**Background**

Small fabricators weld brackets, frames and exhaust parts by hand and cannot find enough welders. They need a six-axis industrial robot arm that carries a welding torch or a light gripper and stands on the shop floor beside the fixture. We expect to sell 800 a year.

**Goals**

- Carry 6 kg at the tool face, with its centre of mass up to 80 mm ahead of that face and 50 mm off its axis.
- Reach at least 1,150 mm from the vertical turning axis to the wrist centre.
- Turn at least ±150° on the floor. At the wrist: roll ±160°, bend ±120°, tool ±180°.
- Move at 80°/s or more on the three main axes and 200°/s at the wrist.
- Return to a taught point within 0.2 mm.
- Hold its pose when power fails.
- Let the cables in the base be changed without lifting the arm off it.

**Constraints**

- Mass at most 200 kg.
- The fixed foot with its sockets fits a 550 mm square and takes M16 floor anchors.
- Two arms share a fixture, so the shoulder is at most 600 mm wide.
- Tool face to ISO 9409-1-40-4-M6.
- Three-phase 200 V; 2.8 kW of motors in all. The control cabinet is a separate project.
- Welding hall: spatter, grinding dust, two shifts. No cable may loop outside the arm's outline, where fixtures would catch it.
- An overrun of any main axis must cut the drives and be caught mechanically.
- Works cost at most €13,000 without the cabinet.

We mill, turn, grind, bend sheet, weld and assemble. Our suppliers cast iron, steel and light alloys by all usual methods, forge, extrude, mould plastics and rubber, cut gears, heat-treat and coat.

# The design

The axes are S (turning), L (lower arm), U (upper arm), R (roll), B (bend) and T (tool).

**1. What 6 kg asks of each joint**

The load's centre lies 100 + 80 mm ahead of the bend axis and 50 mm aside, so its lever is 187 mm. B holds 6 × 9.81 × 0.187 = 11 N m, plus about 1.5 for the wrist itself. R sees the same 12.5 N m with the wrist bent. T holds 6 × 9.81 × 0.05 = 2.9 N m. Stretched out, arm and load put an estimated 306 N m on the shoulder axis with the load at the flange; the 80 mm offset adds 5. I size L for all of it.

**2. Keeping the elbow motor off the arm**

A drive at the elbow is the simple layout. It weighs about 14 kg, and 14 × 9.81 × 0.45 = 62 N m on top of the 311 would leave almost nothing of L's 382 N m for acceleration. So both drives sit at the shoulder, opposed on one axis, and U takes its share of the load straight to the turret. L swings the lower arm. U turns a 125 mm crank, and a rod pulls and pushes the elbow housing's tail.

The price is range. The rod pins lie 2° under the forearm's line, so the crank works from 27° to 154° to the lower arm, about equally far from both dead centres. The arm never quite straightens and reaches 1,308 mm instead of 1,322. At the ends the rod carries 841 / (0.125 × sin 26°) = 15,350 N at peak torque, say 15.4 kN. Its roller bearings are rated 65 kN static.

**3. A shoulder under 600 mm**

A housed 800 W servo with brake is about 170 mm long. Two of them on faces 145 mm from the middle make 630 mm. A frameless stator of 115 × 26 mm in our own flat housing brings the width over the caps to 518 mm. The same motor serves S, L and U, so one design is made 2,400 times a year, which helps the cost.

**4. Torque without play**

Every axis has a strain-wave reducer as its last gear, so the play of the belts and mitre gears is divided before it reaches the tool. One degree at a mitre pair is 1/80° at the bend, or 0.04 mm at the load.

| Axis | Ratio | Needed, N m | Rated / peak, N m | Speed |
|---|---|---|---|---|
| S | 120 | acceleration only | 319 / 802 | 110°/s |
| L | 160 | at most 311 held | 382 / 841 | 90°/s |
| U | 160 | about 141 held | 382 / 841 | 110°/s |
| R | 76.5 | 12.5 | 26 / 80 | 240°/s |
| B | 80 | 12.5 | 14 / 29 | 240°/s |
| T | 50 | 2.9 | 7 / 23 | 400°/s |

With about 45 kg m² stretched out, S reaches speed in 1.92 × 45 / 319 = 0.3 s.

Each shoulder hub runs in an 80 × 120 × 16 crossed-roller bearing. The turret stands on one of 90 × 210 × 25; about 455 N m of tilt puts 3 kN across its 150 mm roller circle. The elbow has two preloaded tapered roller bearings.

**5. A slim wrist with its motors behind it**

A 60 mm motor 78 mm long does not fit across a 60 mm wrist. Motors behind the roll reducer would need nested shafts through it, with more bearings and gears to pay for. Two 100 W motors therefore lie face to face in the forearm. Mitre gears turn their drive sideways, and a belt under each side cover runs forward. The motor block slides to tension one belt; an eccentric idler tensions the other. A 200 W motor above the roll axis, behind the neck, drives the roll by belt.

**6. Cables that turn with the arm**

A hollow unit on S would let the harness rise straight through, but a plain reducer set costs less and fills the centre. The harness is laced into a flat band instead. It rolls round the pedestal with a bend radius of 56 mm; the thickest cable, 8 mm, needs 48. A 100 × 70 mm hand hole in the drum reaches the band and its clips: turning S brings the pedestal's clip past, and those that turn with the drum lie within a hand's reach. Higher up the cables are clamped on both sides of each joint they cross and pass through the elbow lug and the hollow roll axis.

**7. Iron below, aluminium above**

One kilogram at the elbow costs L 4.4 N m; one in the base costs nothing. Base and turret are cast iron, which is cheap and stiff, and the 200 kg limit allows it. The arm castings are A356. The crank is ductile iron, because it takes U's full torque and holds the rod's pressed pin in only 30 mm of thickness.

Pressure die casting loses: the lower arm has a closed cell, which needs a sand core. Sand casting suits 800 a year and asks for 1.2° draft, mostly 2.5 mm of stock on machined faces and openings that hold the cores.

**8. Catching an overrun**

- S: switch at 170.5°, polyurethane bush at 171°.
- L: switch 0.7° past either end, buffers at 151.5° forward and 91.5° back.
- Elbow: switch, then a bush for the crank at one end and two pads for the housing at the other.

R, B and T have no hard stop. Their ranges are the controller's.

**Making**

- Sand-cast and milled: base, turret, lower arm, crank, rod, elbow housing, hood, forearm, side covers, wrist body. The turret's shoulder seats are ground in one line.
- Turned: motor parts, hubs, adapters, pins, shafts and wrist rings. Aluminium for motor housings and adapters; steel for the shoulder hubs and most of the wrist's bearing holders; 42CrMo4 for the rod's pins and the solid shafts.
- Milled from aluminium: the wrist's motor block and the roll motor's plate.
- Laser-cut sheet: connector plate, battery and drum covers, loop tray. Die-cut: gaskets and the rubber plate in the elbow's slot.
- Bought: reducers, stators and rotors, small servos, brakes, encoders, bearings, seals, belts, mitre gears, sockets, buffers, switches.

**Assembly and service**

1. Build the three large motors on the bench.
2. Fit the tray in the base, lower the turret with its bearing, and screw the inner ring down through the plate's bore. The S reducer and motor follow at once.
3. Set the linkage in the lower arm and the arm between the turret's ears. Fit seals, bearings, hubs and reducers from outside.
4. On every main axis, ease the motor in after its reducer, brake released. Its adapter stays on the turret, so a motor comes off without the circular spline. On L and U the brake leaves with it, so the arm must first hang in a sling.
5. Build elbow, forearm and wrist as one unit, hang it in the fork and pin the rod.
6. Pull in the harness with its contacts crimped on, and fit the plug shells last. The hood and the side cover over the wrist's motors come off for this. Fill the elbow's slot round the cables before the hood goes back on in its sealant.
7. Grease the elbow and the reducers through their plugged ports; the sealed roll unit needs none.

**Check against the brief**

- Payload 6 kg with offset: met by calculation. B is tightest, 12.5 of 14 N m.
- Reach: met, 1,308 mm against 1,150.
- Ranges: met. S ±170°, R ±180°, B ±135°, T ±200°, against ±150°, ±160°, ±120° and ±180°.
- Speed: met on S and at the wrist, where the motors' rated speeds alone give 100°/s and at least 224°/s against 80 and 200. Not shown on L and U: 800 W at 3.8 N m is 2,010 rpm, or 75°/s through 160:1. The table's 90 and 110°/s need 2,400 and 2,933 rpm, so the torque left there on 200 V has to be worked out; if it is too little, the winding must change.
- Repeatability: to be tested.
- Holding without power: met on L and U, 4 N m × 160 = 640 against at most 311. Met on S too: no weight turns it on a level floor, and its brake holds 480. The wrist brakes are to be tested.
- Cable change in the base: the hand hole gives access; to be tested.
- Mass: met, 180 kg of the 200 allowed.
- Foot: met. It is 480 mm across flats and about 496 deep with the sockets, inside the 550 mm square, with four 18 mm holes for M16.
- Shoulder width: met, 518 mm of at most 600.
- Tool face: met on bolt circle, threads, dowel hole, 25 mm recess and 50 mm rim. The flange is 76 mm across at the back, where it covers the nose. With a rim of that size tools could centre only in the recess, so the front 7 mm are turned down to the standard's 50.
- Supply: met, 3 × 800 + 200 + 2 × 100 = 2,800 W at 200 V.
- Cables inside the outline: the harness is laid inside, but its loops at the shoulder and elbow are to be tested over the whole travel. Short leads behind the shoulder motors and the bundle in the turret's window and in front of the elbow's pivot lie open to spatter, which would melt the braided nylon used elsewhere, so their sleeves are silicone-coated glass. Its life in the moving loops is to be tested.
- Overrun: S, L and the elbow have switches and buffers; the impacts are to be tested. Missed for U near L's two ends, where it can leave its own range before the elbow's switch trips. U needs its own switch and buffers between hub and turret; their room has to be worked out and may widen the shoulder. The model that follows lacks these and can't be released without them.
- Dust, spatter and two shifts: joints have seals, and the base, drum and motor covers have gaskets; their life is to be tested. That of the reducers, bearings and belts has to be worked out from a duty cycle. Grinding dust would reach the belts under a bare cover, so the forearm's side covers have gaskets too. The hood stands 1.8 mm off the neck, where a flat gasket can't reach, so its whole seam is filled with elastic sealant, cut when the hood comes off and then renewed. The cable slot in the elbow lug opens under the roll belt. A 6 mm rubber plate closes it below the cables' clip, and sealant fills the hole round the cables, whose sleeve ends below the plate. They flex there as the elbow moves, so the sealant's life is to be tested. Against chafing of the 200 V cables, the holes in the drum and the two decks have rubber bushes, the roll motor's plate and the roll tube nylon ones, and the top of the lower arm's web an edge guard. The elbow slot's cast edges are bare; if the cables touch them in the travel test, they need a guard too.
- Cost: not costed; it has to be worked out against the €13,000 before release. The shared motor, the plain S reducer and the sand castings serve it.

Still open:

- With L fully forward and U fully down the forearm meets the base; only the controller prevents it. The cabinet must bar these poses with a safety-rated limit, which isn't agreed yet.
- Fingers can reach the crank and the rod, which shuts on the lower arm, so the cell needs its fence. Teaching is done inside it, so I demand of the cabinet that it then holds the tool to 250 mm/s and lets the arm move only while an enabling switch is held. Neither fence nor cabinet is confirmed so far.
- One M6 screw holds the tool flange, with two pins to key it. Loose, it would drop the tool, so it is set with thread locker. Its preload has still to be worked out for emergency stops.
- The first turrets and forearms must be sectioned for voids at the deck and the web roots.

design.py (build123d, millimetres) builds the pieces and their assembly, and ends with product, the parts list, where each made piece names the folder of its shop programs. Part 1 of 5:

FILE: design.py
"""Six-axis welding and handling arm, 6 kg, with a parallelogram to the elbow."""

import math
from collections import defaultdict
from functools import cache

from build123d import *


# ---------------------------------------------------------------- axes and pose
SHOULDER_OUT, SHOULDER_UP = 200, 530
LOWER_LENGTH, ELBOW_OFFSET, FORE_LENGTH, WRIST_LENGTH = 450, 110, 663, 100
CRANK_LENGTH, CRANK_DROP = 125, 2  # the rod's pin lies this many degrees under the forearm's line, so the crank works between 27 and 154 degrees to the lower arm
POSE_S, POSE_L, POSE_U, POSE_R, POSE_B = 5, 10, 19, 15, 12

# ---------------------------------------------------------------- shop sizes
DRAFT, STOCK = 1.2, 2.5
PLAY, WIDE_PLAY, SNUG, TIGHT = 0.04, 0.15, 0.008, 0.5  # off a spigot; off a large one; on a bearing's seat; off the bore of a polyurethane bush
FINE, HOUSED = 0.02, 0.015  # off what centres a reducer or slides into a bearing; off the bore that grips a bearing's outer ring, N7
SLIP = 0.01  # play of a bearing ring that floats or slides on, and of a keyed hub
PRESS = 0.03  # on a pin or a rod eye's bearing that is pressed into a bored seat, P7
PIN_PRESS = 0.015  # on a diamond pin's shank, p6 in a reamed hole
SHIM, NIP = 1, 0.03  # a shim is chosen so much thicker than its gap, so that the screws clamp the bearing
PITCH = {3: 0.5, 4: 0.7, 5: 0.8, 6: 1, 8: 1.25, 10: 1.5}
CLEAR = {3: 3.4, 4: 4.5, 5: 5.5, 6: 6.6, 8: 9, 10: 11, 16: 18}
HEAD = {3: 5.5, 4: 7, 5: 8.5, 6: 10, 8: 13, 10: 16}
HEAD_ROOM = {3: 6.5, 4: 8, 5: 10, 6: 11, 8: 14, 10: 18}
KEY_SIZE = {3: 2.5, 4: 3, 5: 4, 6: 5, 8: 6, 10: 8}
KEYS = {8: (2, 8, 1.2, 1), 11: (4, 10, 2.5, 1.8)}  # DIN 6885, by the shaft: width, length, depth in the shaft and in the hub
X, Y, Z = Vector(1, 0, 0), Vector(0, 1, 0), Vector(0, 0, 1)
ORIGIN, SIDES = (0, 0, 0), (1, -1)

# ---------------------------------------------------------------- base
FOOT_FLATS, FOOT_THICK, BASE_D, BASE_HIGH, BASE_WALL = 480, 20, 434, 100, 14
BOX_HALF, BOX_FRONT, BOX_REAR, BOX_HIGH = 238, 50, 150, 117
PLUG_FACE, PLUG_UP, PLUG_ROOM, PLUG_CORNER = 232, 58, (114, 52), 9
POWER_SOCKET, SIGNAL_SOCKET = (-30, 47.6, 57, 44.5, 4), (36, 34.9, 44.5, 35, 3)  # x, rear barrel, flange, screw spacing, screw; MS3102 shells 32 and 24
SOCKET_PLAY, SOCKET_THREAD = 1.4, 3.2  # cut-out and coupling thread, over the barrel; 16 are left between the coupling nuts
BATTERY_Y, BATTERY_UP, BATTERY_FLOOR, BATTERY_ROOM, BATTERY_CORNER = 108, 62, -208, (58, 80), 7
PEDESTAL_D, PEDESTAL_TOP, SWITCH_RIB_TOP = 132, 168, 154
STOP_RADIUS, STOP_PIN, STOP_BUSH, STOP_RIB_HALF, STOP_RIB_TOP = 177, (20, 60), (34, 24), 10, 88  # bush and rib meet at 171 degrees
DOG_RADIUS, DOG_ANGLE, DOG_SPACER = 116, 6.3, 25  # two screw heads trip the S switch at 170.5 degrees
S_RING, S_INNER_PCD, S_OUTER_PCD = (90, 210, 25), 112, 187  # crossed-roller ring RU148
# The harness is laced flat and stands on edge, on a tray round the pedestal and a ledge in the drum. It lies against the pedestal, crosses the room in a bend of radius 56, and comes back along the drum's wall.
LOOP_INNER, LOOP_OUTER, LOOP_FLOOR, LOOP_HIGH, LOOP_THICK = 72.5, 185, 98, 48, 8
LOOP_START, LOOP_BEND, LOOP_END = 150, 280, 210  # angles of the base's clip, the bend at S = 0 and the turret's clip; the bend rolls 122 degrees each way on the base, 49 in the turret
LOOP_TRAY, LOOP_TRAY_GAP, LEDGE_RADIUS = (70, 152, 3), (-66, 21), 160  # the tray's radii and thickness; the gap, for the switch's rib and the harness's way up
# Rubber-lined P-clips: bore, width, band, screw, from the bore's middle to the screw, and how far the bore is drawn out
GUIDE_CLIP, BAND_CLIP, HARNESS_CLIP, WRIST_CLIP = (25, 15, 1.5, 6, 20, 0), (LOOP_THICK, 15, 1.5, 5, 33, LOOP_HIGH - LOOP_THICK), (15, 12, 1.5, 5, 19, 0), (13, 12, 1.5, 5, 18, 0)
WIPER = 390, 410, 8  # closes the gap between base and drum
S_PLATE_D, S_PLATE_PCD, S_PLATE_TOP, S_DRIVE_UP = 250, 228, 203, 95

# ---------------------------------------------------------------- turret
DRUM_D, DRUM_FOOT, DRUM_TOP, TURRET_WALL, SKIRT_FOOT = 396, 105, 224, 9, 91
NECK_HALF, DECK_UP, SILL_UP = 150, 427, 308
EAR_R, EAR_INNER, EAR_OUTER = 87, 68, 108
BUFFER_AT, BUFFER_TILT, BUFFER, BUFFER_SCREW_X = (20, -217, 332), 26, (62, 32, 24), 16  # beside the harness; the lower arm meets it 151.5 degrees forward
BACK_PAD_AT = 54, -92, 426  # the lower arm meets these two 91.5 degrees back
HARNESS_HOLE, HARNESS_HOLE_D = Vector(44, -155, DRUM_TOP), 40
HAND_HOLE, HAND_HOLE_CORNER, HAND_HOLE_AT, HAND_COVER = (100, 70), 9, Vector(STOCK - DRUM_D / 2, 0, 167), (124, 94, 2)

# ---------------------------------------------------------------- the three large drives, measured outward along their axis
DRIVE_D, DRIVE_FLATS, DRIVE_PCD = 170, 146, 150
FLEX_FACE, MOTOR_FACE, MOTOR_SKIRT, SPLINE_GAP = 92, 145, 3, 0.3
ADAPTER_PCD, ADAPTER_SPREAD, DRIVE_DOWEL = 155, 11, (8, 18, 10, 3, FINE)  # eight M6 in pairs and two diamond pins (diameter, length, shank, land, play) take the reducer's torque
DOWEL_PCD, DOWEL_ANGLE = {"S": ADAPTER_PCD, "Shoulder": 144}, 21  # 6 and 8 clear of the bores that centre the adapters
SHOULDER_RING, SHOULDER_RING_AT = (80, 120, 16), 78  # crossed-roller ring RB8016
SLEEVE_D, SLEEVE_LENGTH, LUG_BEARING = 90, 18.5, (80, 100, 10)
STATOR_D, STATOR_AT, STATOR_LENGTH, ROTOR_BORE = 115, 14, 26, 40
BELL_AT, BELL_FACE, BELL_TOP, CAP_D, CAP_TOP, CAP_PCD = 43, 51, 62, 72, 113, 84
BRAKE_D, BRAKE_LENGTH, BRAKE_PCD, ENCODER_PCD, LEAD_RADIUS = 54, 24, 44, 38, 30

# Strain-wave sets: boss, boss length, pilot, cup, length, ring, ring width, input bore, then (screw, circle, count) of cup and ring
WAVE_40 = (64, 11, 32, 102, 53, 135, 17, 16, (10, 50, 8), (8, 120, 16))
WAVE_B = (27, 2, 10, 43.5, 12.5, 60, 5, 8, (4, 19.5, 8), (3, 54, 8))
WAVE_T = (25, 3, 10, 36, 24, 50, 6, 8, (4, 17, 6), (3, 44, 4))  # four of the ring's eight holes are used and drawn
O_RING, O_RING_CHAMFER, O_RING_GROOVE = 2, 2.8, (1.5, 2.65)  # cord; a corner gland squeezes it 18%, a groove (deep, wide) 21%

# ---------------------------------------------------------------- lower arm, linkage and elbow
HUB_R, HUB_HALF, BEAM_HALF, BEAM_TOP, ARM_WALL = 84, 65, 61, 368, 7
FORK_R, FORK_GAP, FORK_HALF, FORK_FACE, FORK_FOOT = 44, 51, 70, 71, 326
CRANK_THICK, CRANK_HUB_R, CRANK_HALF, ROD_HALF, ROD_MIDDLE, ROD_GAP, EYE_R = 30, 46, 32, 10, -15, 2, 34
EYE_BEARING, PIN_D, PIN_FLANGE, PIN_PCD, PIN_FILLET, TAIL_SEAT = (25, 47, 30), 35, (56, 4), 46, 2.5, 40  # the rod carries 7 kN at the U drive's rated torque and 15.4 at its peak
CRANK_STOP_RADIUS, CRANK_STOP_ANGLE, CRANK_STOP_PIN, CRANK_STOP_BUSH = 69, 199, (16, 80), (30, 32)  # the crank meets it when the elbow is 55 degrees up
LUG_R, LUG_HALF, TAIL_LUG, TAIL_LUG_R = 55, 47, (120, -40), 40
LUG_FRONT, ROD_RELIEF, ROD_RELIEF_TILT = -72, 29, 19  # the lug's front flank meets the two pads, and its relief clears the rod until the neck lies on the lower arm
ELBOW_BEARING, ELBOW_BEARING_AT, OUTER_SEAL, INNER_SEAL, INNER_SEAL_AT = (25, 47, 15), 26, (35, 47, 6), (30, 40, 4), 17
JOURNAL_D, JOURNAL_FLANGE, JOURNAL_PCD, NUT_SEAT = OUTER_SEAL[0], (60, 5), 46, 63
ELBOW_CAP_D, ELBOW_CAP_HIGH = 76, 11
TRAY_HALF, TRAY_FOOT, TRAY_TOP, TRAY_FRONT, TRAY_REAR, BELLY, BELLY_HALF = 75, 46, 56, -84, 248, -2, 48
SIDE_WALL, SIDE_WALL_TOP, SIDE_WALL_END, TAIL_WEB = (43, 52), 132, 186, 16  # under the hood two walls join neck, lug and tail, and a web joins the two lugs
HOOD_TOP, HOOD_FRONT, HOOD_CORNER, HOOD_WALL, HOOD_SCREW_X = 190, -108, 50, 4, 66
CHIN_FOOT, CHIN_TOP = -68, 92  # the seam between the hood and the neck's flare
ROLL_D, NECK_FRONT, NECK_REAR, RETAINER_THICK = 128, -196, -92, 10
COLLAR_REAR, COLLAR_FRONT, COLLAR_PCD, COLLAR_SPIGOT, COLLAR_WEB = -208, -260, 114, 94, 14
# Hollow strain-wave unit SHG-25-2UH: (diameter, from, to) of flange, spigot, output and input, the input's bore, and the two screw circles
UNIT_FLANGE, UNIT_SPIGOT, UNIT_OUTPUT, UNIT_INPUT, UNIT_BORE = (110, -198, -172), (90, -172, -164), (85, -212, -176), (38, -210, -156), 29
UNIT_FLANGE_SCREWS, UNIT_OUTPUT_SCREWS = (102, 12), (77, 16)
ROLL_REAR, ROLL_REAR_AT, ROLL_TUBE, TUBE_END = (45, 68, 12), -108, (25, 2), -40
R_SHAFT_TEETH, R_MOTOR_TEETH, R_CENTRES, R_BELT_AT = 27, 18, 43.2, -51.75  # for a belt of 200
R_PLATE, R_PLATE_UP, R_PLATE_CORNER, R_PLATE_AT, POST_TOP = (64, 122, 10), 12, 6, -38, 90

# ---------------------------------------------------------------- forearm and wrist, measured from the bend axis
FORE_HALF, FORE_R, FORE_REAR_R, FORE_REAR, FORE_WALL = 50, 49, 51, 360, 6
FORE_ROOT = FORE_LENGTH + COLLAR_FRONT
COVER_HIGH, COVER_RIM, COVER_WALL, COVER_SCREWS = 19, 4.5, 3.5, (0, 111, 222, 333)
WRIST_R, WRIST_HALF, WRIST_FACE, NOSE_D, NOSE_PCD, NOSE_END, NOSE_CAP_END, FLANGE_THICK = 44, 30, 54, 76, 65, 74, 86, 13
CHEEK_BORE, CHEEK_SEAT, CHEEK_PCD = 68, 42, 74
B_BEARING, B_FLEX_FACE, SIDE_BEARING, SIDE_BEARING_AT = (65, 80, 7), 21, (30, 42, 7), 41
T_RING, T_RING_AT, T_SPLINE_AT, T_DOWEL_X = (30, 55, 10), 72, 46, 11.5
T_DOWEL = 4, 8, 4, 1.5, SLIP  # one round and one diamond pin key the flange: diameter, length, shank, land, play
TOOL_PCD, TOOL_RECESS, TOOL_RIM = 40, 25, (50, 7)  # ISO 9409-1-40-4-M6; the rim's diameter and length
SERVO_SQUARE, SERVO_PILOT, SERVO_PCD, SERVO_REACH, WRIST_SERVO, ROLL_SERVO = 60, 50, 70, 33, (78, 8), (125, 11)  # each motor's length and shaft
T_SHAFT_Y, B_SHAFT_Y, BLOCK_HIGH, BELT_TAKE_UP = 210, 235, 74, 2  # the block slides so far each way to tension the B belt
SLOT_WASHER = 5.3, 10, 1  # ISO 7089, under each screw in a take-up slot
IDLER_AT, IDLER_BEARING, IDLER_THROW = (58, 13), (15, 32, 9), 3  # its eccentric tensions the T belt
CARTRIDGE_SPIGOT, CARTRIDGE_PCD, MITRE_BACK, MITRE_FACE, MITRE_TEETH, MITRE_KEY_AT, MITRE_SHIM = 26, 44, 21, 5, 20, 15.5, 2  # the shim is peeled to set the mesh
BELT_PITCH, BELT_WIDE, BELT_BACK, BELT_AT, PULLEY_TEETH, PULLEY_WIDE = 5, 9, 1.75, 52.75, 20, 12.5
GROOVE_DEEP, GROOVE_R, GROOVE_FLANK, GROOVE_TIP = 2.16, 1.56, 7, 0.48  # the HTD 5M groove: depth, root radius, flank angle, tip radius
SHAFT_D, SHAFT_FLAT, SHAFT_END, END_GAP, HUB_RECESS = 8, 3.5, 59.5, 0.5, 11  # a shaft ends short of its hub, so that the end screw clamps it


# ================================================================ sketches and features
def frame(at, z=Z, x=None, spin=0):
    """A place with its z along a direction."""
    z = Vector(z).normalized()
    return Plane(at, x_dir=x or (Y if abs(z.X) > 0.9 else X), z_dir=z).location * Rot(0, 0, spin)


def moved(place, *point):
    return (place * Pos(*point)).position


def turned_by(place, way):
    return moved(place, *way) - place.position


def ring_of(pcd, count, centre=(0, 0, 0), normal=Z, start=0):
    """Points of a bolt circle."""
    return [moved(frame(centre, normal, spin=start + 360 * k / count), pcd / 2, 0, 0) for k in range(count)]


def paired_ring(pcd, spread, centre, normal=Z, start=0):
    """Four pairs of points, each so many degrees to either side of its quarter."""
    return [p for s in SIDES for p in ring_of(pcd, 4, centre, normal, start + s * spread)]


def cup_ring(wave, centre, normal=Z):
    """The screws of a flexspline."""
    return ring_of(*wave[8][1:], centre, normal)


def spline_ring(wave, centre):
    """The screws of a circular spline."""
    return ring_of(*wave[9][1:], centre, start=180 / wave[9][2])


def section(points, edge=0.5):
    """Half section through (diameter, z) points, counter-clockwise. Outside corners are broken by edge, or by a third number."""
    flat, out = [Vector(p[0] / 2, 0, p[1]) for p in points], []
    for k, here in enumerate(flat):
        back, on = flat[k - 1] - here, flat[(k + 1) % len(flat)] - here
        outside = here.X > 0 and back.cross(on).Y > 0 and abs(back.dot(on)) < 1e-6
        size = points[k][2] if len(points[k]) > 2 else min(edge, math.floor(min(back.length, on.length) / 0.3) / 10) * outside
        out += [here + back.normalized() * size, here + on.normalized() * size] if size else [here]
    return Face(Wire.make_polygon(out))


def outline(points, plane=Plane.XY):
    """A polygon through (u, v, corner radius) points."""
    flat, arcs = [Vector(p[0], p[1]) for p in points], []
    for k, here in enumerate(flat):
        back, on = (flat[k - 1] - here).normalized(), (flat[(k + 1) % len(flat)] - here).normalized()
        r, half = points[k][2] if len(points[k]) > 2 else 0, math.radians(back.get_angle(on)) / 2
        arcs.append((here + back * (r / math.tan(half)), here + (back + on).normalized() * (r / math.sin(half) - r), here + on * (r / math.tan(half))) if r else (here,) * 3)
    return joined(arcs, plane)


def wrapped(circles, plane=Plane.XY):
    """The outline of a band laid counter-clockwise round (u, v, radius) circles; one of negative radius presses it in."""
    normals, arcs = [], []
    for (u, v, r), (u1, v1, r1) in zip(circles, circles[1:] + circles[:1]):
        normals.append(math.atan2(v1 - v, u1 - u) - math.acos((r - r1) / math.hypot(u1 - u, v1 - v)))
    for k, (u, v, r) in enumerate(circles):
        sweep = (normals[k] - normals[k - 1]) % math.tau - math.tau * (r < 0)
        arcs.append(tuple(Vector(u + r * math.cos(a), v + r * math.sin(a)) for a in (normals[k - 1] + sweep * f for f in (0, 0.5, 1))))
    return joined(arcs, plane)


def joined(arcs, plane):
    edges = []
    for (a, b, c), following in zip(arcs, arcs[1:] + arcs[:1]):
        edges += [Edge.make_three_point_arc(a, b, c)] if (a - c).length > 1e-6 else []
        edges += [Edge.make_line(c, following[0])] if (c - following[0]).length > 1e-6 else []
    return Face(Wire(edges)).transform_shape(plane.reverse_transform)


def oblong(u0, u1, v0, v1, r=0, plane=Plane.XY):
    return outline([(u0, v0, r), (u1, v0, r), (u1, v1, r), (u0, v1, r)], plane)


def drafted(sketch, way, back, on, edge=0, draft=DRAFT):
    """A cast body: the sketch lies in the parting, and is drawn out both ways with draft and rounded end edges."""
    straight = Solid.extrude(sketch, way * on), Solid.extrude(sketch, way * -back) if back else None
    halves = []
    for half, sign in zip(straight, SIDES):
        if half:
            walls = [f for f in half.faces() if abs(f.normal_at().dot(way)) < 0.5]
            half = half.draft(walls, Plane(sketch.center(), z_dir=way * sign), draft)
            halves.append(half.fillet(edge, half.faces().sort_by(Axis((0, 0, 0), way * sign))[-1].edges()) if edge else half)
    return halves[0].fuse(*halves[1:]) if back else halves[0]


def slab(sketch, half, edge=0):
    """A cast body across the arm, parted in the middle."""
    return drafted(sketch, X, half, half, edge)


def rod(d, at, way, length, d_end=None):
    plane = Plane(at, z_dir=way)
    return Solid.make_cone(d / 2, d_end / 2, length, plane) if d_end else Solid.make_cylinder(d / 2, length, plane)


def brick(x0, x1, y0, y1, z0, z1, edge=0):
    (x0, x1), (y0, y1), (z0, z1) = sorted((x0, x1)), sorted((y0, y1)), sorted((z0, z1))
    solid = Solid.make_box(x1 - x0, y1 - y0, z1 - z0, Plane((x0, y0, z0)))
    return solid.fillet(edge, solid.edges()) if edge else solid


def blend(piece, radius, low=(-999,) * 3, high=(999,) * 3):
    """Fillet the inside corners of a casting that lie between low and high."""
    solid, meeting = piece.part.solid(), defaultdict(list)
    for face in piece.faces():
        for edge in face.edges():
            if all(a < v < b for a, v, b in zip(low, edge @ 0.5, high)):
                meeting[edge].append(face.normal_at(edge @ 0.5))
    fillet([edge for edge, (a, *b) in meeting.items() if b and a.get_angle(b[0]) > 15 and solid.is_inside(edge @ 0.5 + (a - b[0]).normalized() * 0.05)], radius)


# Machined features. Each starts at "at" and goes "along" into the piece.
def plain(points, along, d, depth, head=0, sunk=0):
    """Through holes, counterbored if head is given."""
    return [dict(kind="hole", at=Vector(p), along=along, d=d, depth=depth, head=head, sunk=sunk) for p in points]


def clear(points, along, m, depth, sunk=0):
    return plain(points, along, CLEAR[m], depth, HEAD_ROOM[m] if sunk else 0, sunk)


def tapped(points, along, m, depth, through=False, spot=0, fine=0):
    """Tapped holes; spot is a spot face that deep, from which the depth counts; fine is a pitch other than the coarse one."""
    pitch = fine or PITCH[m]
    drilled = depth if through else depth + math.ceil(4 * pitch) / 2
    return [dict(kind="hole", at=Vector(p) - along * spot, along=along, d=round(m - pitch, 1), depth=drilled + spot, tap=m, pitch=pitch, tap_depth=depth + spot, blind=not through, head=HEAD_ROOM[m] if spot else 0, sunk=spot) for p in points]


def port(points, along, m, depth, spot=0):
    """Grease holes, tapped at the mouth for a plug."""
    return [cut | {"depth": depth + spot} for cut in tapped(points, along, m, m + 3, spot=spot)]


def reamed(points, along, d, depth, through=False):
    return [dict(kind="hole", at=Vector(p), along=along, d=d - (0.2 if d < 13 else 0.5), depth=depth + 0.5 * (not through), ream=d, ream_depth=depth, blind=not through, head=0, sunk=0) for p in points]


def seat(at, along, d, depth, open_to=0, spigot=0, fit=False):
    """A round recess. open_to: the hole that is there already; spigot: what is left standing; fit: finished to H7, with a lead-in."""
    return [dict(kind="seat", at=Vector(at), along=along, d=d, depth=depth, open_to=open_to, spigot=spigot, fit=fit)]


def faced(at, along, d, stock=STOCK, open_to=0):
    """A round face that ends at "at"."""
    return seat(Vector(at) - along * stock, along, d, stock, open_to)


def pocket(at, along, across, long, wide, depth, r):
    return [dict(kind="pocket", at=Vector(at), along=along, across=across, long=long, wide=wide, depth=depth, r=r)]


def flat(at, along, across, long, wide, stock=STOCK):
    """An open face that ends at "at"."""
    return [dict(kind="flat", at=Vector(at) - along * stock, along=along, across=across, long=long, wide=wide, depth=stock, r=0)]


def take_up_slots(points, along, across, depth):
    """For M5 screws."""
    return [cut for p in points for cut in pocket(p, along, across, CLEAR[5] + 2 * BELT_TAKE_UP + 0.2, CLEAR[5] + 0.2, depth, CLEAR[5] / 2)]


def keyseat(radius, z, width, length, depth):
    return pocket((radius, 0, z), -X, Z, length, width, depth, width / 2)


def key_seat(shaft, z, run_out=0):
    """For the standard key of this shaft; it may run out through the shaft's end."""
    width, length, deep, _ = KEYS[shaft]
    return keyseat(shaft / 2, z + run_out / 2, width, length + run_out, deep)


def keyway(bore, width, depth, z0, z1):
    return brick(0, bore / 2 + depth, -width / 2, width / 2, z0, z1)


def hub_keyway(bore, length):
    return keyway(bore, KEYS[bore][0], KEYS[bore][3], 0, length)


def cutter(cut):
    """What one feature takes away."""
    if cut["kind"] in ("pocket", "flat"):
        sketch = oblong(-cut["long"] / 2, cut["long"] / 2, -cut["wide"] / 2, cut["wide"] / 2, cut["r"])
        return Solid.extrude(sketch, Z * cut["depth"]).moved(frame(cut["at"], cut["along"], cut["across"]))
    d, depth = cut["d"], cut["depth"]
    if cut["kind"] == "seat":
        lead, inner = 0.5 * cut["fit"], cut["spigot"]
        wall = [(d + 2 * lead, 0), (d, lead), (d, depth)] if lead and not inner else [(d, 0), (d, depth)]
        points = [(inner, 0), *wall, (inner, depth)]
    else:
        wide, deep = (cut["tap"], cut["tap_depth"]) if "tap" in cut else (cut["ream"], cut["ream_depth"]) if "ream" in cut else (d, depth)
        mouth = [(cut["head"], 0), (cut["head"], cut["sunk"]), (wide, cut["sunk"])] if cut["head"] else [(wide, 0)]
        end = [(d, deep), (d, depth), (0, depth + 0.3 * d)] if cut.get("blind") else [(0, depth)]
        points = [(0, 0), *mouth, (wide, deep), *end]
    return Solid.revolve(section(points, 0), 360, Axis.Z).moved(frame(cut["at"], cut["along"]))


def machine(cuts):
    """Faces and seats one after the other, then all holes."""
    for cut in cuts:
        if cut["kind"] != "hole":
            add(cutter(cut), mode=Mode.SUBTRACT)
    for way in dict.fromkeys(tuple(cut["along"]) for cut in cuts if cut["kind"] == "hole"):
        add([cutter(cut) for cut in cuts if cut["kind"] == "hole" and tuple(cut["along"]) == way], mode=Mode.SUBTRACT)


def heads(cuts):
    """Where the screws of these holes bear, and the way out."""
    return [(cut["at"] + cut["along"] * cut["sunk"], -cut["along"]) for cut in cuts]


def threads_of(cuts):
    return [{"male": False, "d": c["tap"], "pitch": c["pitch"], "from": list(c["at"]), "to": list(c["at"] + c["along"] * c["tap_depth"])} for c in cuts if "tap" in c]


# ================================================================ base
FOOT_CORNER = FOOT_FLATS / 2 * math.tan(math.radians(22.5))
S_FLEX_UP = S_DRIVE_UP + FLEX_FACE
PLUG_PLATE_SCREWS = [(x, PLUG_FACE, PLUG_UP + z) for x in (-63, 63) for z in (-28, 28)]
BATTERY_COVER_SCREWS = [(-BOX_HALF, BATTERY_Y + y, BATTERY_UP + z) for y in (-34, 34) for z in (-44, 44)]
BOARD_WIDE, BOARD_HIGH, BOARD_THICK, BOARD_UP, BOARD_SPACER = 48, 44, 1.6, BATTERY_UP + 14, 5
BOARD_HOLES = [(u, v) for u in (-20, 20) for v in (-18, 18)]
BOARD_PLACE = frame((BATTERY_FLOOR - BOARD_SPACER, BATTERY_Y, BOARD_UP), -X, -Y)
CELL_D, CELL_LONG, CELL_UP = 14.5, 47, BATTERY_UP - 22  # ER6V
CELL_PLACE = frame((BATTERY_FLOOR, BATTERY_Y, CELL_UP), -X, -Y)
GROMMET_AT, GROMMET_D = (BATTERY_FLOOR, BATTERY_Y - 8, BOARD_UP - 26), 10
SWITCH_HOLES = [(-8, 0, 0), (8, 0, 0)]
S_SWITCH = frame((0, DOG_RADIUS - 25, SWITCH_RIB_TOP), Z, Y)  # it senses at its outer end, across 3.5 mm
BASE_FLOOR = 11
EARTH_SCREW, DRAIN = Vector(4, 150, BASE_FLOOR), (-30, FOOT_FLATS / 2 + 1, BASE_FLOOR + 4)
CELL_CLIP = CELL_D, 12, 1, 3, 11.25, 0
BASE_CLIP, LOOP_MIDDLE = frame((-42, 146, BASE_FLOOR), Z, -Y), LOOP_FLOOR + 2 + LOOP_HIGH / 2
PEDESTAL_PAD = Rot(0, 0, LOOP_START) * Pos(PEDESTAL_D / 2 + 6, 0, 5)
PEDESTAL_CLIP = PEDESTAL_PAD * Rot(0, -DRAFT, 0) * frame((0, 0, LOOP_MIDDLE - 5), X, -Y)
TRAY_SEAT = LOOP_FLOOR - LOOP_TRAY[2]
TRAY_SCREWS, TRAY_RESTS = [(-98, 78, TRAY_SEAT), (34, 128, TRAY_SEAT)], [(s * 85, -85, TRAY_SEAT) for s in SIDES]  # posts; the screws stand where the loop never comes
BOX_SLANT = 18  # of the near side, in degrees
PORT_WAY = turned_by(Rot(0, 0, -BOX_SLANT), X)
SPARE_PORT = Vector(BOX_HALF, BOX_REAR, 90) + PORT_WAY.cross(Z) * 28  # a plugged blind hole
ANCHOR_HOLES = plain([(x, y, FOOT_THICK) for x in (-88, 88) for y in (-223, 223)], -Z, CLEAR[16], FOOT_THICK)  # M16 anchor bolts
LOCATING_HOLES = reamed([(x, y, FOOT_THICK) for x, y in ((0, -229), (128, 190), (-128, 190))], -Z, 8, FOOT_THICK, through=True)


def clip_screw(clip):
    """The hole in a P-clip's tab."""
    return clear([(0, -clip[4], 1.5)], -Z, clip[3], 1.5)


def under_clip(place, clip, deep=0):
    return moved(place, 0, -clip[4], -deep)


BASE_CUTS = (
    flat((0, 0, 0), Z, X, FOOT_FLATS + 4, FOOT_FLATS + 4, 3)
    + faced((0, 0, S_FLEX_UP + 3), -Z, 100, 4)
    + seat((0, 0, S_FLEX_UP + 3), -Z, 100, 3, spigot=WAVE_40[2] - FINE, fit=True)
    + seat((0, 0, PEDESTAL_TOP + STOCK), -Z, 140, STOCK, spigot=S_RING[0] + 8)
    + seat((0, 0, S_FLEX_UP), -Z, S_RING[0] + 28, S_FLEX_UP - PEDESTAL_TOP, spigot=S_RING[0] - FINE, fit=True)
    + seat((0, 0, BOX_HIGH + 1), -Z, WIPER[1], BOX_HIGH + 1 - BASE_HIGH + WIPER[2], spigot=WIPER[0] - 20)
    + tapped(cup_ring(WAVE_40, (0, 0, S_FLEX_UP)), -Z, 10, 22)
    + tapped(ring_of(S_INNER_PCD, 12, (0, 0, PEDESTAL_TOP), start=15), -Z, 8, 16)
    + tapped([moved(S_SWITCH, *p) for p in SWITCH_HOLES], -Z, 3, 7)
    + ANCHOR_HOLES + LOCATING_HOLES
    + flat((0, PLUG_FACE, PLUG_UP + 6), -Y, X, 152, 86, 5)
    + pocket((0, PLUG_FACE, PLUG_UP), -Y, X, *PLUG_ROOM, 42, PLUG_CORNER)
    + tapped(PLUG_PLATE_SCREWS, -Y, 5, 10)
    + flat((-BOX_HALF, (BOX_FRONT + BOX_REAR) / 2, 62), X, Y, 112, 124, 5)
    + pocket((-BOX_HALF, BATTERY_Y, BATTERY_UP), X, Y, *BATTERY_ROOM, BOX_HALF + BATTERY_FLOOR, BATTERY_CORNER)
    + tapped(BATTERY_COVER_SCREWS, X, 4, 8)
    + tapped([moved(BOARD_PLACE, u, v, -BOARD_SPACER) for u, v in BOARD_HOLES] + [under_clip(CELL_PLACE, CELL_CLIP)], X, 3, 7)
    + plain([GROMMET_AT], X, GROMMET_D, 42)
    + tapped([SPARE_PORT], -PORT_WAY, 10, 14)
    + tapped([EARTH_SCREW], -Z, 5, BASE_FLOOR, through=True)
    + tapped([under_clip(BASE_CLIP, GUIDE_CLIP)], -Z, 6, BASE_FLOOR, through=True)
    + tapped([under_clip(PEDESTAL_CLIP, BAND_CLIP)], turned_by(PEDESTAL_CLIP, -Z), 5, 10)
    + [cut for post in TRAY_SCREWS + TRAY_RESTS for cut in faced(post, -Z, 26)] + tapped(TRAY_SCREWS, -Z, 5, 11)
    + plain([DRAIN], -Y, 7, 56)
)


@cache
def base_body():
    a, c, under = FOOT_FLATS / 2, FOOT_CORNER, Plane.XY.offset(-3)
    near = [(c, -a, 8), (a, -c, 8), (a, BOX_REAR + 1, 4), (170, BOX_REAR + 1, 8), (c + 12, a, 8)]
    far = [(-x, y, r) for x, y, r in near[:1:-1]] + [(-a, BOX_FRONT - 4, 8), (-150, 0, 20), (-c - 8, -170, 20), (-c - 4, -a, 8)]
    with BuildPart() as piece:
        add(drafted(outline(near + far, under), Z, 0, FOOT_THICK + 3, 3))
        revolve(outline([(0, -3), (BASE_D / 2 + 1, -3), (BASE_D / 2 - 1.2, BASE_HIGH, 7), (0, BASE_HIGH)], Plane.XZ), Axis.Z)
        near_front = BOX_HALF + 1.5 - (BOX_REAR - BOX_FRONT) * math.tan(math.radians(BOX_SLANT))
        box = [(-BOX_HALF - 4, BOX_FRONT, 7), (near_front, BOX_FRONT, 7), (BOX_HALF + 1.5, BOX_REAR + 1.5, 7), (-BOX_HALF - 4, BOX_REAR + 1.5, 7)]
        add(drafted(outline(box, under), Z, 0, BOX_HIGH + 3, 4))
        add(drafted(oblong(-72, 72, 190, PLUG_FACE + 4, 7, under), Z, 0, BASE_HIGH + 2, 4))  # connector pad
        # The ring-shaped room for the harness, round a hollow pedestal, with the ribs of the switch and the stop
        inner, post = BASE_D / 2 - BASE_WALL, PEDESTAL_D / 2
        revolve(outline([(post + 4, BASE_FLOOR, 8), (inner - 4, BASE_FLOOR, 8), (inner, BOX_HIGH + 1), (post + 1.5, BOX_HIGH + 1)], Plane.XZ), Axis.Z, mode=Mode.SUBTRACT)
        revolve(outline([(0, BASE_FLOOR), (post + 4, BASE_FLOOR), (post + 1.5, BOX_HIGH + 1), (post, PEDESTAL_TOP + STOCK, 2), (S_RING[0] / 2 + 3, PEDESTAL_TOP + STOCK, 3), (S_RING[0] / 2 + 2, S_FLEX_UP + 3 + STOCK, 2), (0, S_FLEX_UP + 3 + STOCK)], Plane.XZ), Axis.Z)
        add(drafted(oblong(-12, 12, 50, DOG_RADIUS - 7, 7, Plane.XY.offset(5)), Z, 0, SWITCH_RIB_TOP - 5, 1.5))
        add(drafted(oblong(-STOP_RIB_HALF - 2, STOP_RIB_HALF + 2, -inner - 9, 11 - STOP_RADIUS, 6, Plane.XY.offset(5)), Z, 0, STOP_RIB_TOP - 5, 1.5))
        add([rod(22, (x, y, 5), Z, z + STOCK - 5, 18) for x, y, z in TRAY_SCREWS + TRAY_RESTS])
        blend(piece, 3)
        add(drafted(oblong(-20, 0, -14, 14, 6), Z, 0, PEDESTAL_TOP - 8, 1.5).moved(PEDESTAL_PAD))
    return piece.part


def base_core():
    """The hollow in the pedestal"""
    post = PEDESTAL_D / 2
    return Solid.revolve(outline([(0, -50), (post - 8, -50), (post - 6, -3), (post - 11, 142, 14), (0, 154)], Plane.XZ), 360, Axis.Z)


def make_base():
    with BuildPart() as piece:
        add(base_body())
        add(base_core(), mode=Mode.SUBTRACT)
        machine(BASE_CUTS)
    return piece.part


def make_loop_tray():
    inner, outer, thick = LOOP_TRAY
    with BuildPart() as piece:
        with BuildSketch():
            Circle(outer)
            Circle(inner, mode=Mode.SUBTRACT)
            add(oblong(*LOOP_TRAY_GAP, 0, outer), mode=Mode.SUBTRACT)
            fillet([corner for corner in vertices() if corner.Y > 1], 3)
            with Locations([screw[:2] for screw in TRAY_SCREWS]):
                Circle(CLEAR[5] / 2, mode=Mode.SUBTRACT)
        extrude(amount=thick)
    return piece.part


# ================================================================ turret
SHOULDER = Vector(0, -SHOULDER_OUT, SHOULDER_UP)
BUFFER_PLACE = frame(BUFFER_AT, turned_by(Rot(-BUFFER_TILT, 0, 0), -Y)) * Pos(0, 0, -BUFFER[2])
BUFFER_SCREWS = [(s * BUFFER_SCREW_X, 0) for s in SIDES]
BACK_PADS = [Pos(s * BACK_PAD_AT[0], *BACK_PAD_AT[1:]) for s in SIDES]
# The L switch looks through the far ear; the hub's flank covers half of it 0.7 degrees past either end of the range, and it is screwed in until it trips there
L_SWITCH, L_SWITCH_GAP, L_SWITCH_LONG = SHOULDER + turned_by(Rot(30.7, 0, 0), -Z) * 90 - X * (EAR_OUTER + STOCK), 1.2, 56
STOP_SEAT, STOP_BOSS = Vector(0, STOP_RADIUS, SKIRT_FOOT + 1.5), 52
STOP_PRESS = 0.02  # the stop's pin hangs by its fit alone, so its hole is reamed so much under size
SIDE_PLUGS = [Vector(s * NECK_HALF, -135, 396) for s in SIDES]  # the near one closes the way by which the clip's thread is cut
TOWER_CLIP = frame((EAR_INNER, SIDE_PLUGS[0].Y + HARNESS_CLIP[4], SIDE_PLUGS[0].Z), -X, Z)  # the loop of L hangs from it
DRUM_PAD = 11.5  # the wall's thickness under the loop's clip
DRUM_CLIP = Rot(0, 0, LOOP_END) * frame((DRUM_D / 2 - DRUM_PAD, 0, LOOP_MIDDLE), -X, Y)
HAND_COVER_SCREWS = [HAND_HOLE_AT + (0, y, z) for y in (-56, 56) for z in (-41, 41)]
TURRET_EARTH = Pos(0, 0, DECK_UP) * Rot(0, -DRAFT, 0) * frame((-133, -60, 0), Z, -Y)  # on the far deck
LIFT_BOSSES = [Vector(s * (NECK_HALF + 2), -136, 290) for s in SIDES]
TIE_SCREWS = [Vector(s * NECK_HALF, -55, 284) for s in SIDES]
DRUM_PLUG = (114, 126, DRUM_TOP + 3)  # for greasing the harness's loop
DECK_HOLES, DECK_HOLE_D = [Vector(s * 124, -116, DECK_UP) for s in SIDES], 20  # behind the motors


def adapter_screws(centre, normal=Z):
    return paired_ring(ADAPTER_PCD, ADAPTER_SPREAD, centre, normal, 45)


def adapter_dowels(reducer, place, z):
    return [moved(place, *p) for p in ring_of(DOWEL_PCD[reducer], 2, (0, 0, z), start=DOWEL_ANGLE)]


DRIVES = {"S": Pos(0, 0, S_DRIVE_UP), "L": frame(SHOULDER, -X, -Z), "U": frame(SHOULDER, X, Z)}  # the plugs of L and U face the rear
TURRET_CUTS = (
    seat((0, 0, SKIRT_FOOT), Z, WIPER[0] + 36, DRUM_FOOT - SKIRT_FOOT, spigot=WIPER[0])
    + faced((0, 0, S_PLATE_TOP - 3), Z, 276, 3, open_to=170)
    + seat((0, 0, S_PLATE_TOP - 3), Z, S_PLATE_D, 3, open_to=170, fit=True)
    + tapped(ring_of(S_PLATE_PCD, 8, (0, 0, S_PLATE_TOP), start=22.5), Z, 8, 13)
    + tapped([moved(BUFFER_PLACE, u, v, 0) for u, v in BUFFER_SCREWS], turned_by(BUFFER_PLACE, -Z), 6, 15)
    + tapped([pad.position for pad in BACK_PADS], -Z, 5, 11)
    + tapped([under_clip(TOWER_CLIP, HARNESS_CLIP, TURRET_WALL)], -X, 5, TURRET_WALL, through=True)
    + tapped([under_clip(DRUM_CLIP, BAND_CLIP, DRUM_PAD)], turned_by(DRUM_CLIP, Z), 5, DRUM_PAD, through=True)
    + tapped([TURRET_EARTH.position], turned_by(TURRET_EARTH, -Z), 5, 13, through=True)
    + flat(HAND_HOLE_AT, X, Y, HAND_COVER[0] + 8, HAND_COVER[1] + 4) + pocket(HAND_HOLE_AT, X, Y, *HAND_HOLE, 15, HAND_HOLE_CORNER) + tapped(HAND_COVER_SCREWS, X, 4, 9)
    + plain([L_SWITCH], X, 8.5, 28) + tapped([L_SWITCH + X * 28], X, 8, EAR_OUTER + STOCK - EAR_INNER - 28, through=True, fine=1)
    + faced(STOP_SEAT, Z, STOP_BUSH[0] + 1, 1.5) + [cut | {"ream": STOP_PIN[0] - STOP_PRESS} for cut in reamed([STOP_SEAT], Z, STOP_PIN[0], STOP_BOSS, through=True)]
    + tapped([DRUM_PLUG], -Z, 8, 16, through=True)
)
for side, axis, boss, tie, plug, hole in zip(SIDES, "UL", LIFT_BOSSES, TIE_SCREWS, SIDE_PLUGS, DECK_HOLES):
    inward, face = X * -side, SHOULDER + X * side * EAR_OUTER
    TURRET_CUTS += (
        faced(face, inward, 2 * EAR_R + 2, open_to=90)
        + seat(face, inward, SHOULDER_RING[1], EAR_OUTER - SHOULDER_RING_AT, open_to=90, fit=True)
        + seat(SHOULDER + X * side * SHOULDER_RING_AT, inward, 110, 7, open_to=90, fit=True)
        + seat(SHOULDER + X * side * (SHOULDER_RING_AT - 7), inward, 100, 4, open_to=90)
        + tapped(adapter_screws(face, X), inward, 6, 15)
        + reamed(adapter_dowels("Shoulder", DRIVES[axis], EAR_OUTER), inward, DRIVE_DOWEL[0], 9)
        + tapped([boss], inward, 10, 24, through=True)
        + tapped([tie], inward, 6, TURRET_WALL, through=True)
        + tapped([plug], inward, 8, TURRET_WALL, through=True)
        + plain([hole], -Z, DECK_HOLE_D, 15)
    )


def neck_front(inset):
    """The leaning front of the neck, with its round corners."""
    rows = [(DRUM_TOP - 26, -181, 100), (DECK_UP + 5, -258, 66)]  # height, front, corner radius
    half = NECK_HALF + 1 - inset
    wires = [outline([(0, y + inset), (half, y + inset + 4, r - inset), (half, 120), (-half, 120), (-half, y + inset + 4, r - inset)], Plane.XY.offset(z)).outer_wire() for z, y, r in rows]
    return Solid.make_loft(wires, ruled=True)


@cache
def turret_body():
    r, y, z = DRUM_D / 2, -SHOULDER_OUT, SHOULDER_UP
    with BuildPart() as piece:
        add(slab(outline([(-300, DRUM_TOP - 24), (82, DRUM_TOP - 24), (-16, 378, 40), (-17, DECK_UP, 9), (-300, DECK_UP)], Plane.YZ), NECK_HALF, 5))
        add(neck_front(0), mode=Mode.INTERSECT)
        revolve(outline([(0, SKIRT_FOOT), (r, SKIRT_FOOT, 6), (r, DRUM_TOP, 12), (0, DRUM_TOP + 12)], Plane.XZ), Axis.Z)
        add(slab(wrapped([(y, z, EAR_R), (-208, 350, 12), (-92, 400, 12)], Plane.YZ), EAR_OUTER + STOCK, 4))
        add([rod(34, boss - X * side * 24, X * side, 24, 29) for side, boss in zip(SIDES, LIFT_BOSSES)])
        add(rod(26, Vector(DRUM_PLUG) - Z * 8, Z, 8, 18))
        blend(piece, 2, (-200, -300, 400))
        wide, high, root = HAND_COVER[0] / 2 + 1.5, HAND_COVER[1] / 2 + 1, 24  # the hand hole's pad
        add(drafted(oblong(-wide, wide, -high, high, 5, Plane.YZ), -X, 0, root + STOCK).moved(Pos(HAND_HOLE_AT + X * root)))
    return piece.part


@cache
def turret_core():
    """The drum's inside, the two hollow towers and the gap between them"""
    r, wall, floor = DRUM_D / 2 - TURRET_WALL, TURRET_WALL, DRUM_TOP - 11
    with BuildPart() as towers:
        side_view = outline([(-300, floor - 12), (70, floor - 12), (-25, 375, 40), (-26, DECK_UP - 12, 8), (-300, DECK_UP - 12)], Plane.YZ)
        for side in SIDES:
            tower = Solid.extrude(side_view, X * side * (NECK_HALF - EAR_INNER - 2 * wall)).moved(Pos(side * (EAR_INNER + wall), 0, 0))
            add(tower.fillet(5, [e for f in tower.faces().filter_by(Axis.X) for e in f.edges()]))
        add(neck_front(wall + 1), mode=Mode.INTERSECT)
        add(rod(194, (0, 0, 0), Z, DECK_UP), mode=Mode.SUBTRACT)
    with BuildPart() as piece:
        ledge = [(r, SKIRT_FOOT), (LEDGE_RADIUS, SKIRT_FOOT, 2), (LEDGE_RADIUS, LOOP_FLOOR, 3), (r, LOOP_FLOOR, 2)]
        revolve(outline([(0, SKIRT_FOOT - 36), (r, SKIRT_FOOT - 30), *ledge, (r, floor, 8), (0, floor + 7)], Plane.XZ), Axis.Z)
        add(towers.part)
        add(brick(-11, 11, -43, 30, -8, 0, 2).moved(DRUM_CLIP), mode=Mode.SUBTRACT)
        add(brick(-26, 26, STOP_RADIUS - 20, r + 8, SKIRT_FOOT, SKIRT_FOOT + STOP_BOSS, 2), mode=Mode.SUBTRACT)  # boss of the stop
        revolve(outline([(0, S_PLATE_TOP - 6), (133, S_PLATE_TOP - 6, 3), (135, DRUM_TOP + 2, 3), (0, DRUM_TOP + 2)], Plane.XZ), Axis.Z, mode=Mode.SUBTRACT)
        gap = [(-180, DRUM_TOP + 1, 6), (104, DRUM_TOP + 1, 6), (104, 300, 20), (10, 450, 20), (-130, 640, 30), (-270, 640, 30), (-312, 530, 30), (-250, SILL_UP - 2, 6), (-202, SILL_UP - 2, 8)]
        add(slab(outline(gap, Plane.YZ), EAR_INNER))
        revolve(outline([(0, 180), (88, 180), (88, DECK_UP + 10), (0, DECK_UP + 20)], Plane.XZ), Axis.Z)
        add(rod(HARNESS_HOLE_D, HARNESS_HOLE - Z * 24, Z, 32))
        add(slab(wrapped([(-SHOULDER_OUT - 0.5, SHOULDER_UP, 48), (-SHOULDER_OUT + 0.5, SHOULDER_UP, 48)], Plane.YZ), EAR_OUTER + 30))
        add(brick(-BUFFER[0] / 2 - 2, EAR_INNER - BUFFER_AT[0] + 6, -46, BUFFER[1] / 2 + 4, -22, 0, 3).moved(BUFFER_PLACE), mode=Mode.SUBTRACT)  # the sill's beam, behind the buffer; the harness hangs beside it
        add([brick(-14, 18, -13, 13, -30, 0, 2).moved(pad * Rot(0, 0, 90 - 90 * side)) for side, pad in zip(SIDES, BACK_PADS)], mode=Mode.SUBTRACT)
    return piece.part


def make_turret():
    with BuildPart() as piece:
        add(turret_body())
        add(turret_core(), mode=Mode.SUBTRACT)
        machine(TURRET_CUTS)
    return piece.part


# ================================================================ lower arm, crank and rod
LINK_FACE = SHOULDER_RING_AT - SHIM - SLEEVE_LENGTH  # where the sleeve bears on the lower arm or on its bearing
LUG_INNER, WEB_Y = 36, -30
ROD_SWITCH = frame((13, 33.8, 200), Y, X)  # the rod passes its end, 3 mm off, at both ends of the elbow's range: 54 degrees up and 76 down
CRANK_STOP = turned_by(Rot(-CRANK_STOP_ANGLE, 0, 0), Z) * CRANK_STOP_RADIUS
ARM_EARTH_SCREW, LINK_ROOM = Vector(-44, WEB_Y, 300), 43
# As L turns, the harness winds on a drum in the hub's far lug, which runs out to the rim in a round ramp. Angles count rearward from the arm
HUB_DRUM_R, HUB_RAMP_R, HUB_RAMP_ANGLE, HUB_CLIP_ANGLE = 56, 38, 215, 90
HUB_CLIP = Rot(-HUB_CLIP_ANGLE, 0, 0) * frame((HARNESS_CLIP[2] - LUG_INNER, 0, HUB_DRUM_R + 9.5), -X, -Y)  # its tab lies on the lug's inner face, and its bore over the drum
HARNESS_LANE = 4  # the wrist's cables pass the elbow here, and bow out beside the rod as it folds
WEB_CLIPS = frame((-44, WEB_Y, 160), Y, -Z), frame((HARNESS_LANE, WEB_Y, 244), Y, -Z)
GUARD_LONG, GUARD_GRIP, GUARD_DEEP, GUARD_WALL = 32, 9, 7, 2  # on the web's top edge
FORK_PLUGS = [Vector(s * FORK_HALF, 0, 380) for s in SIDES]  # they close the blind threads for a torch cable's bracket
PAD_WIDE, PAD_LONG, PAD_HIGH, PAD_OUT, PAD_Y = 22, 20, 28, 37, -52
STOP_PADS = [Pos(0, PAD_Y, BEAM_TOP) * Rot(0, s * DRAFT, 0) * Pos(s * PAD_OUT, 0, 0) for s in SIDES]  # they lie on the beam's drafted top

LOWER_ARM_CUTS = (
    seat((-HUB_HALF, 0, 0), X, 100, HUB_HALF - LINK_FACE)
    + seat((-LINK_FACE, 0, 0), X, WAVE_40[2], 6, fit=True)
    + tapped(cup_ring(WAVE_40, (-LINK_FACE, 0, 0), X), X, 10, LINK_FACE - LUG_INNER, through=True)
    + seat((HUB_HALF, 0, 0), -X, LUG_BEARING[1] - SNUG, HUB_HALF - LINK_FACE + LUG_BEARING[2] + 0.5, open_to=84, fit=True)  # the ring finds its own depth
    + seat((LINK_FACE - LUG_BEARING[2], 0, 0), -X, 94, LINK_FACE - LUG_BEARING[2] - 32, open_to=84)
    + tapped([moved(ROD_SWITCH, *p) for p in SWITCH_HOLES], -Y, 3, 7)
    + [cut | {"depth": cut["ream_depth"]} for cut in reamed([CRANK_STOP + X * HUB_HALF], -X, CRANK_STOP_PIN[0], CRANK_STOP_PIN[1] + 6)]
    + tapped([ARM_EARTH_SCREW, under_clip(WEB_CLIPS[0], HARNESS_CLIP), under_clip(WEB_CLIPS[1], WRIST_CLIP)], -Y, 5, ARM_WALL + 2, through=True)
    + tapped([under_clip(HUB_CLIP, HARNESS_CLIP, LUG_INNER - HARNESS_CLIP[2] - LINK_FACE)], X, 5, LINK_FACE - LUG_INNER, through=True)
)
for side, plug, pad in zip(SIDES, FORK_PLUGS, STOP_PADS):
    face = (side * FORK_FACE, 0, LOWER_LENGTH)
    LOWER_ARM_CUTS += tapped([pad.position], turned_by(pad, -Z), 5, ARM_WALL + 1.5, through=True)
    LOWER_ARM_CUTS += faced(face, X * -side, 2 * FORK_R) + seat(face, X * -side, JOURNAL_D, FORK_FACE - FORK_GAP + 1, fit=True) + tapped([plug], X * -side, 8, 10)
    LOWER_ARM_CUTS += tapped(ring_of(JOURNAL_PCD, 4, face, X, 45), X * -side, 5, 13)


@cache
def lower_arm_beam():
    return slab(outline([(-74, 50), (77, 50), (63, BEAM_TOP, 9), (-71, BEAM_TOP, 12), (-86, BEAM_TOP - 20, 14)], Plane.YZ), BEAM_HALF, 6)


@cache
def lower_arm_body():
    with BuildPart() as piece:
        add(slab(wrapped([(0, 0, HUB_R), (73, 82, 8), (-75, 82, 8)], Plane.YZ), HUB_HALF, 5))
        add(lower_arm_beam())
        add(slab(wrapped([(0, LOWER_LENGTH, FORK_R), (-78, FORK_FOOT + 12, 12), (56, FORK_FOOT + 6, 6)], Plane.YZ), FORK_HALF, 4))
        add([rod(2 * FORK_R - 2, (s * 60, 0, LOWER_LENGTH), X * s, FORK_FACE + STOCK - 60, 2 * FORK_R - 3) for s in SIDES])
        blend(piece, 4, high=(99, 99, 400))
    return piece.part


@cache
def lower_arm_core():
    """The closed cell, the open channel for the rod and the harness, the crank's slot and the fork's gap."""
    half, top = BEAM_HALF - ARM_WALL, BEAM_TOP - ARM_WALL - 1
    face, ramp = Plane.YZ.offset(1 - LUG_INNER), turned_by(Rot(-HUB_RAMP_ANGLE, 0, 0), Z)
    with BuildPart() as scallop:  # the harness lies here, beside the rod's eye
        extrude(outline([(0, 0), (8, 70, 4), (104, 70, 8), (104, -102, 60), (125 * ramp.Y, 125 * ramp.Z)], face), HUB_HALF - ARM_WALL - LUG_INNER - 3, dir=-X)
        nose = ramp * (HUB_R + 1 - HUB_RAMP_R)
        extrude(wrapped([(0, 0, HUB_DRUM_R), (nose.Y, nose.Z, HUB_RAMP_R)], face), HUB_HALF, dir=-X, mode=Mode.SUBTRACT)
    with BuildPart() as piece:
        add(slab(outline([(-104, FORK_FOOT - 8, 8), (90, FORK_FOOT - 8, 8), (60, 515, 30), (-64, 515, 30)], Plane.YZ), FORK_GAP))
        add(lower_arm_beam(), mode=Mode.SUBTRACT)
        add(slab(outline([(-67, 74, 7), (WEB_Y - ARM_WALL, 74, 7), (WEB_Y - ARM_WALL, top, 7), (-67, top, 7), (-78, top - 15, 7)], Plane.YZ), half, 4))
        channel = Solid.extrude(oblong(-half, half, WEB_Y, 70, 5, Plane.XY.offset(62)), Z * (FORK_FOOT - 68))
        add([channel, slab(oblong(20, 104, 62, FORK_FOOT - 6, 7, Plane.YZ), half), brick(-FORK_GAP, FORK_GAP, WEB_Y, 40, 300, BEAM_TOP + 12), slab(oblong(20, 102, 300, BEAM_TOP + 12, 7, Plane.YZ), FORK_GAP - 0.5)])
        add(slab(wrapped([(-0.5, 0, HUB_R - 9), (0.5, 0, HUB_R - 9)], Plane.YZ), LUG_INNER, 4))
        add(slab(outline([(-20, -104, 8), (106, -104, 60), (106, 80, 8), (WEB_Y + 2, 80, 6), (WEB_Y + 2, 0, 6)], Plane.YZ), LUG_INNER - 1))
        add(drafted(outline([(-102, 8, 5), (-102, -102, 80), (10, -102, 5), (10, 8, 5)], Plane.YZ), X, 3, CRANK_THICK + 4))
        add([brick(-22, 22, -63, -39, top - 10, BEAM_TOP + 10, 5), brick(-30, 28, -63, -39, 25, 88, 5)])  # the cell's core is held through these
        add([scallop.part, brick(-LINK_ROOM, LINK_ROOM, 55, 104, 0, 84, 3)])
        # The switch's rib, the lips that meet the back pads, and the round boss that holds the stop pin
        x, y, z = ROD_SWITCH.position
        add(brick(x - 11, x + 17, WEB_Y - 6, y, z - 4, z + 4, 1.5), mode=Mode.SUBTRACT)
        add([brick(s * LINK_ROOM, s * (half + 8), 58, 110, 56, 132, 3) for s in SIDES], mode=Mode.SUBTRACT)
        add(rod(CRANK_STOP_BUSH[0], CRANK_STOP - X * 3, -X, LUG_INNER - 3), mode=Mode.SUBTRACT)
        add(rod(88, (30, 0, 0), X, 55, 85))
    return piece.part


def make_lower_arm():
    with BuildPart() as piece:
        add(lower_arm_body())
        add(lower_arm_core(), mode=Mode.SUBTRACT)
        machine(LOWER_ARM_CUTS)
    return piece.part


def pin_socket(long, y, z):
    """The seat of a pin, through the crank or the tail lug."""
    return seat((long, y, z), -X, PIN_D, long + 0.5, fit=True) + tapped(ring_of(PIN_PCD, 4, (long, y, z), X, 45), -X, 5, 14)


CRANK_MIDDLE, CRANK_FACE = (CRANK_LENGTH + CRANK_HALF - CRANK_HUB_R) / 2, (208, 96)
CRANK_CUTS = (
    flat((0, CRANK_MIDDLE, 0), X, Y, *CRANK_FACE)
    + flat((CRANK_THICK, CRANK_MIDDLE, 0), -X, Y, *CRANK_FACE) + pin_socket(CRANK_THICK, CRANK_LENGTH, 0) + seat((CRANK_THICK, 0, 0), -X, WAVE_40[2], 6, fit=True)
    + tapped(cup_ring(WAVE_40, (CRANK_THICK, 0, 0), X), -X, 10, CRANK_THICK, through=True)
)


@cache
def crank_casting():
    """Its lower flank is straight, for the stop"""
    middle, side_view = CRANK_THICK / 2, [(0, 0, CRANK_HUB_R), (44, -CRANK_HALF - 15, -15), (CRANK_LENGTH, 0, CRANK_HALF)]
    return drafted(wrapped(side_view, Plane.YZ.offset(middle)), X, middle + STOCK, middle + STOCK, 4)


def make_crank():
    with BuildPart() as piece:
        add(crank_casting())
        machine(CRANK_CUTS)
    return piece.part


EYE_LIP = 2
ROD_EYES, EYE_NEAR = (0, LOWER_LENGTH), -ROD_GAP - ROD_MIDDLE
EYE_FAR = EYE_NEAR - EYE_LIP - EYE_BEARING[2]
ROD_CUTS = []
for eye in ROD_EYES:
    face = (EYE_FAR, 0, eye)
    ROD_CUTS += (
        faced(face, X, 2 * EYE_R + 4) + seat(face, X, EYE_BEARING[1] - PRESS, EYE_BEARING[2], fit=True)
        + seat((EYE_NEAR - EYE_LIP, 0, eye), X, EYE_BEARING[1] - 6, EYE_LIP + 0.5) + faced((EYE_NEAR, 0, eye), -X, 2 * EYE_R + 4)
    )


@cache
def rod_casting():
    with BuildPart() as piece:
        add(slab(oblong(-15, 15, 0, LOWER_LENGTH, 6, Plane.YZ), ROD_HALF, 4))
        add([rod(2 * EYE_R, (0, 0, eye), X * s, s * face + STOCK, 2 * EYE_R - 1) for eye in ROD_EYES for s, face in zip(SIDES, (EYE_NEAR, EYE_FAR))])
        blend(piece, 4)
        add(slab(oblong(1 - EYE_R, EYE_R - 1, -50, LOWER_LENGTH + 50, 0, Plane.YZ), 30), mode=Mode.INTERSECT)  # the eyes have flats for the vises
    return piece.part


def make_link_rod():
    with BuildPart() as piece:
        add(rod_casting())
        machine(ROD_CUTS)
    return piece.part


# ================================================================ elbow housing and hood
TAIL_PIN = CRANK_LENGTH * math.cos(math.radians(CRANK_DROP)), -CRANK_LENGTH * math.sin(math.radians(CRANK_DROP))
R_PLATE_SCREWS = [(s * 25, up) for s in SIDES for up in (-41, -28)]  # from the roll axis
HOOD_SCREWS = [(s * HOOD_SCREW_X, y) for s in SIDES for y in (-52, 75, 172)]
HOOD_SCREW_HOLES = clear([(x, y, TRAY_FOOT - 1) for x, y in HOOD_SCREWS], Z, 5, TRAY_TOP - TRAY_FOOT + 1, 5.2)
NECK_FACE = Vector(0, NECK_FRONT, ELBOW_OFFSET)
NECK_PLUG_WAY = turned_by(Rot(0, 36, 0), X)
NECK_PLUG = Vector(0, HOOD_FRONT - 8, ELBOW_OFFSET) + NECK_PLUG_WAY * ROLL_D / 2  # closes the drain of the neck
NECK_FLOOR = UNIT_FLANGE[2] + 18
ELBOW_PORT_WAY = turned_by(Rot(-45, 0, 0), -Z)
ELBOW_PORTS = port([X * s * (ELBOW_BEARING_AT - 2.5) + ELBOW_PORT_WAY * LUG_R for s in SIDES], -ELBOW_PORT_WAY, 5, 37)  # grease goes in between the seals and pushes out past the outer lip
ELBOW_CLIP = Pos(HARNESS_LANE + WRIST_CLIP[0] / 2 + WRIST_CLIP[2], 6, 71) * Rot(-15, 0, 0) * frame(ORIGIN, -X, Z)  # on a post over the lug's slot
CLIP_POST, CLIP_SCREW = 7, under_clip(ELBOW_CLIP, WRIST_CLIP)  # it stands inside the screws of the R motor's plate; tap and key reach it through a hole in each wall
SLOT_HALF, SLOT_SEAL = 16, (-52.4, 29.5, 6)  # the lug's cable slot, and the rubber that closes it level with the tray's top: front, rear, thickness
REAR_SEAT = seat((0, ROLL_REAR_AT - 4, ELBOW_OFFSET), Y, ROLL_REAR[1] + FINE, ROLL_REAR[2] + 4.5, open_to=64, fit=True)
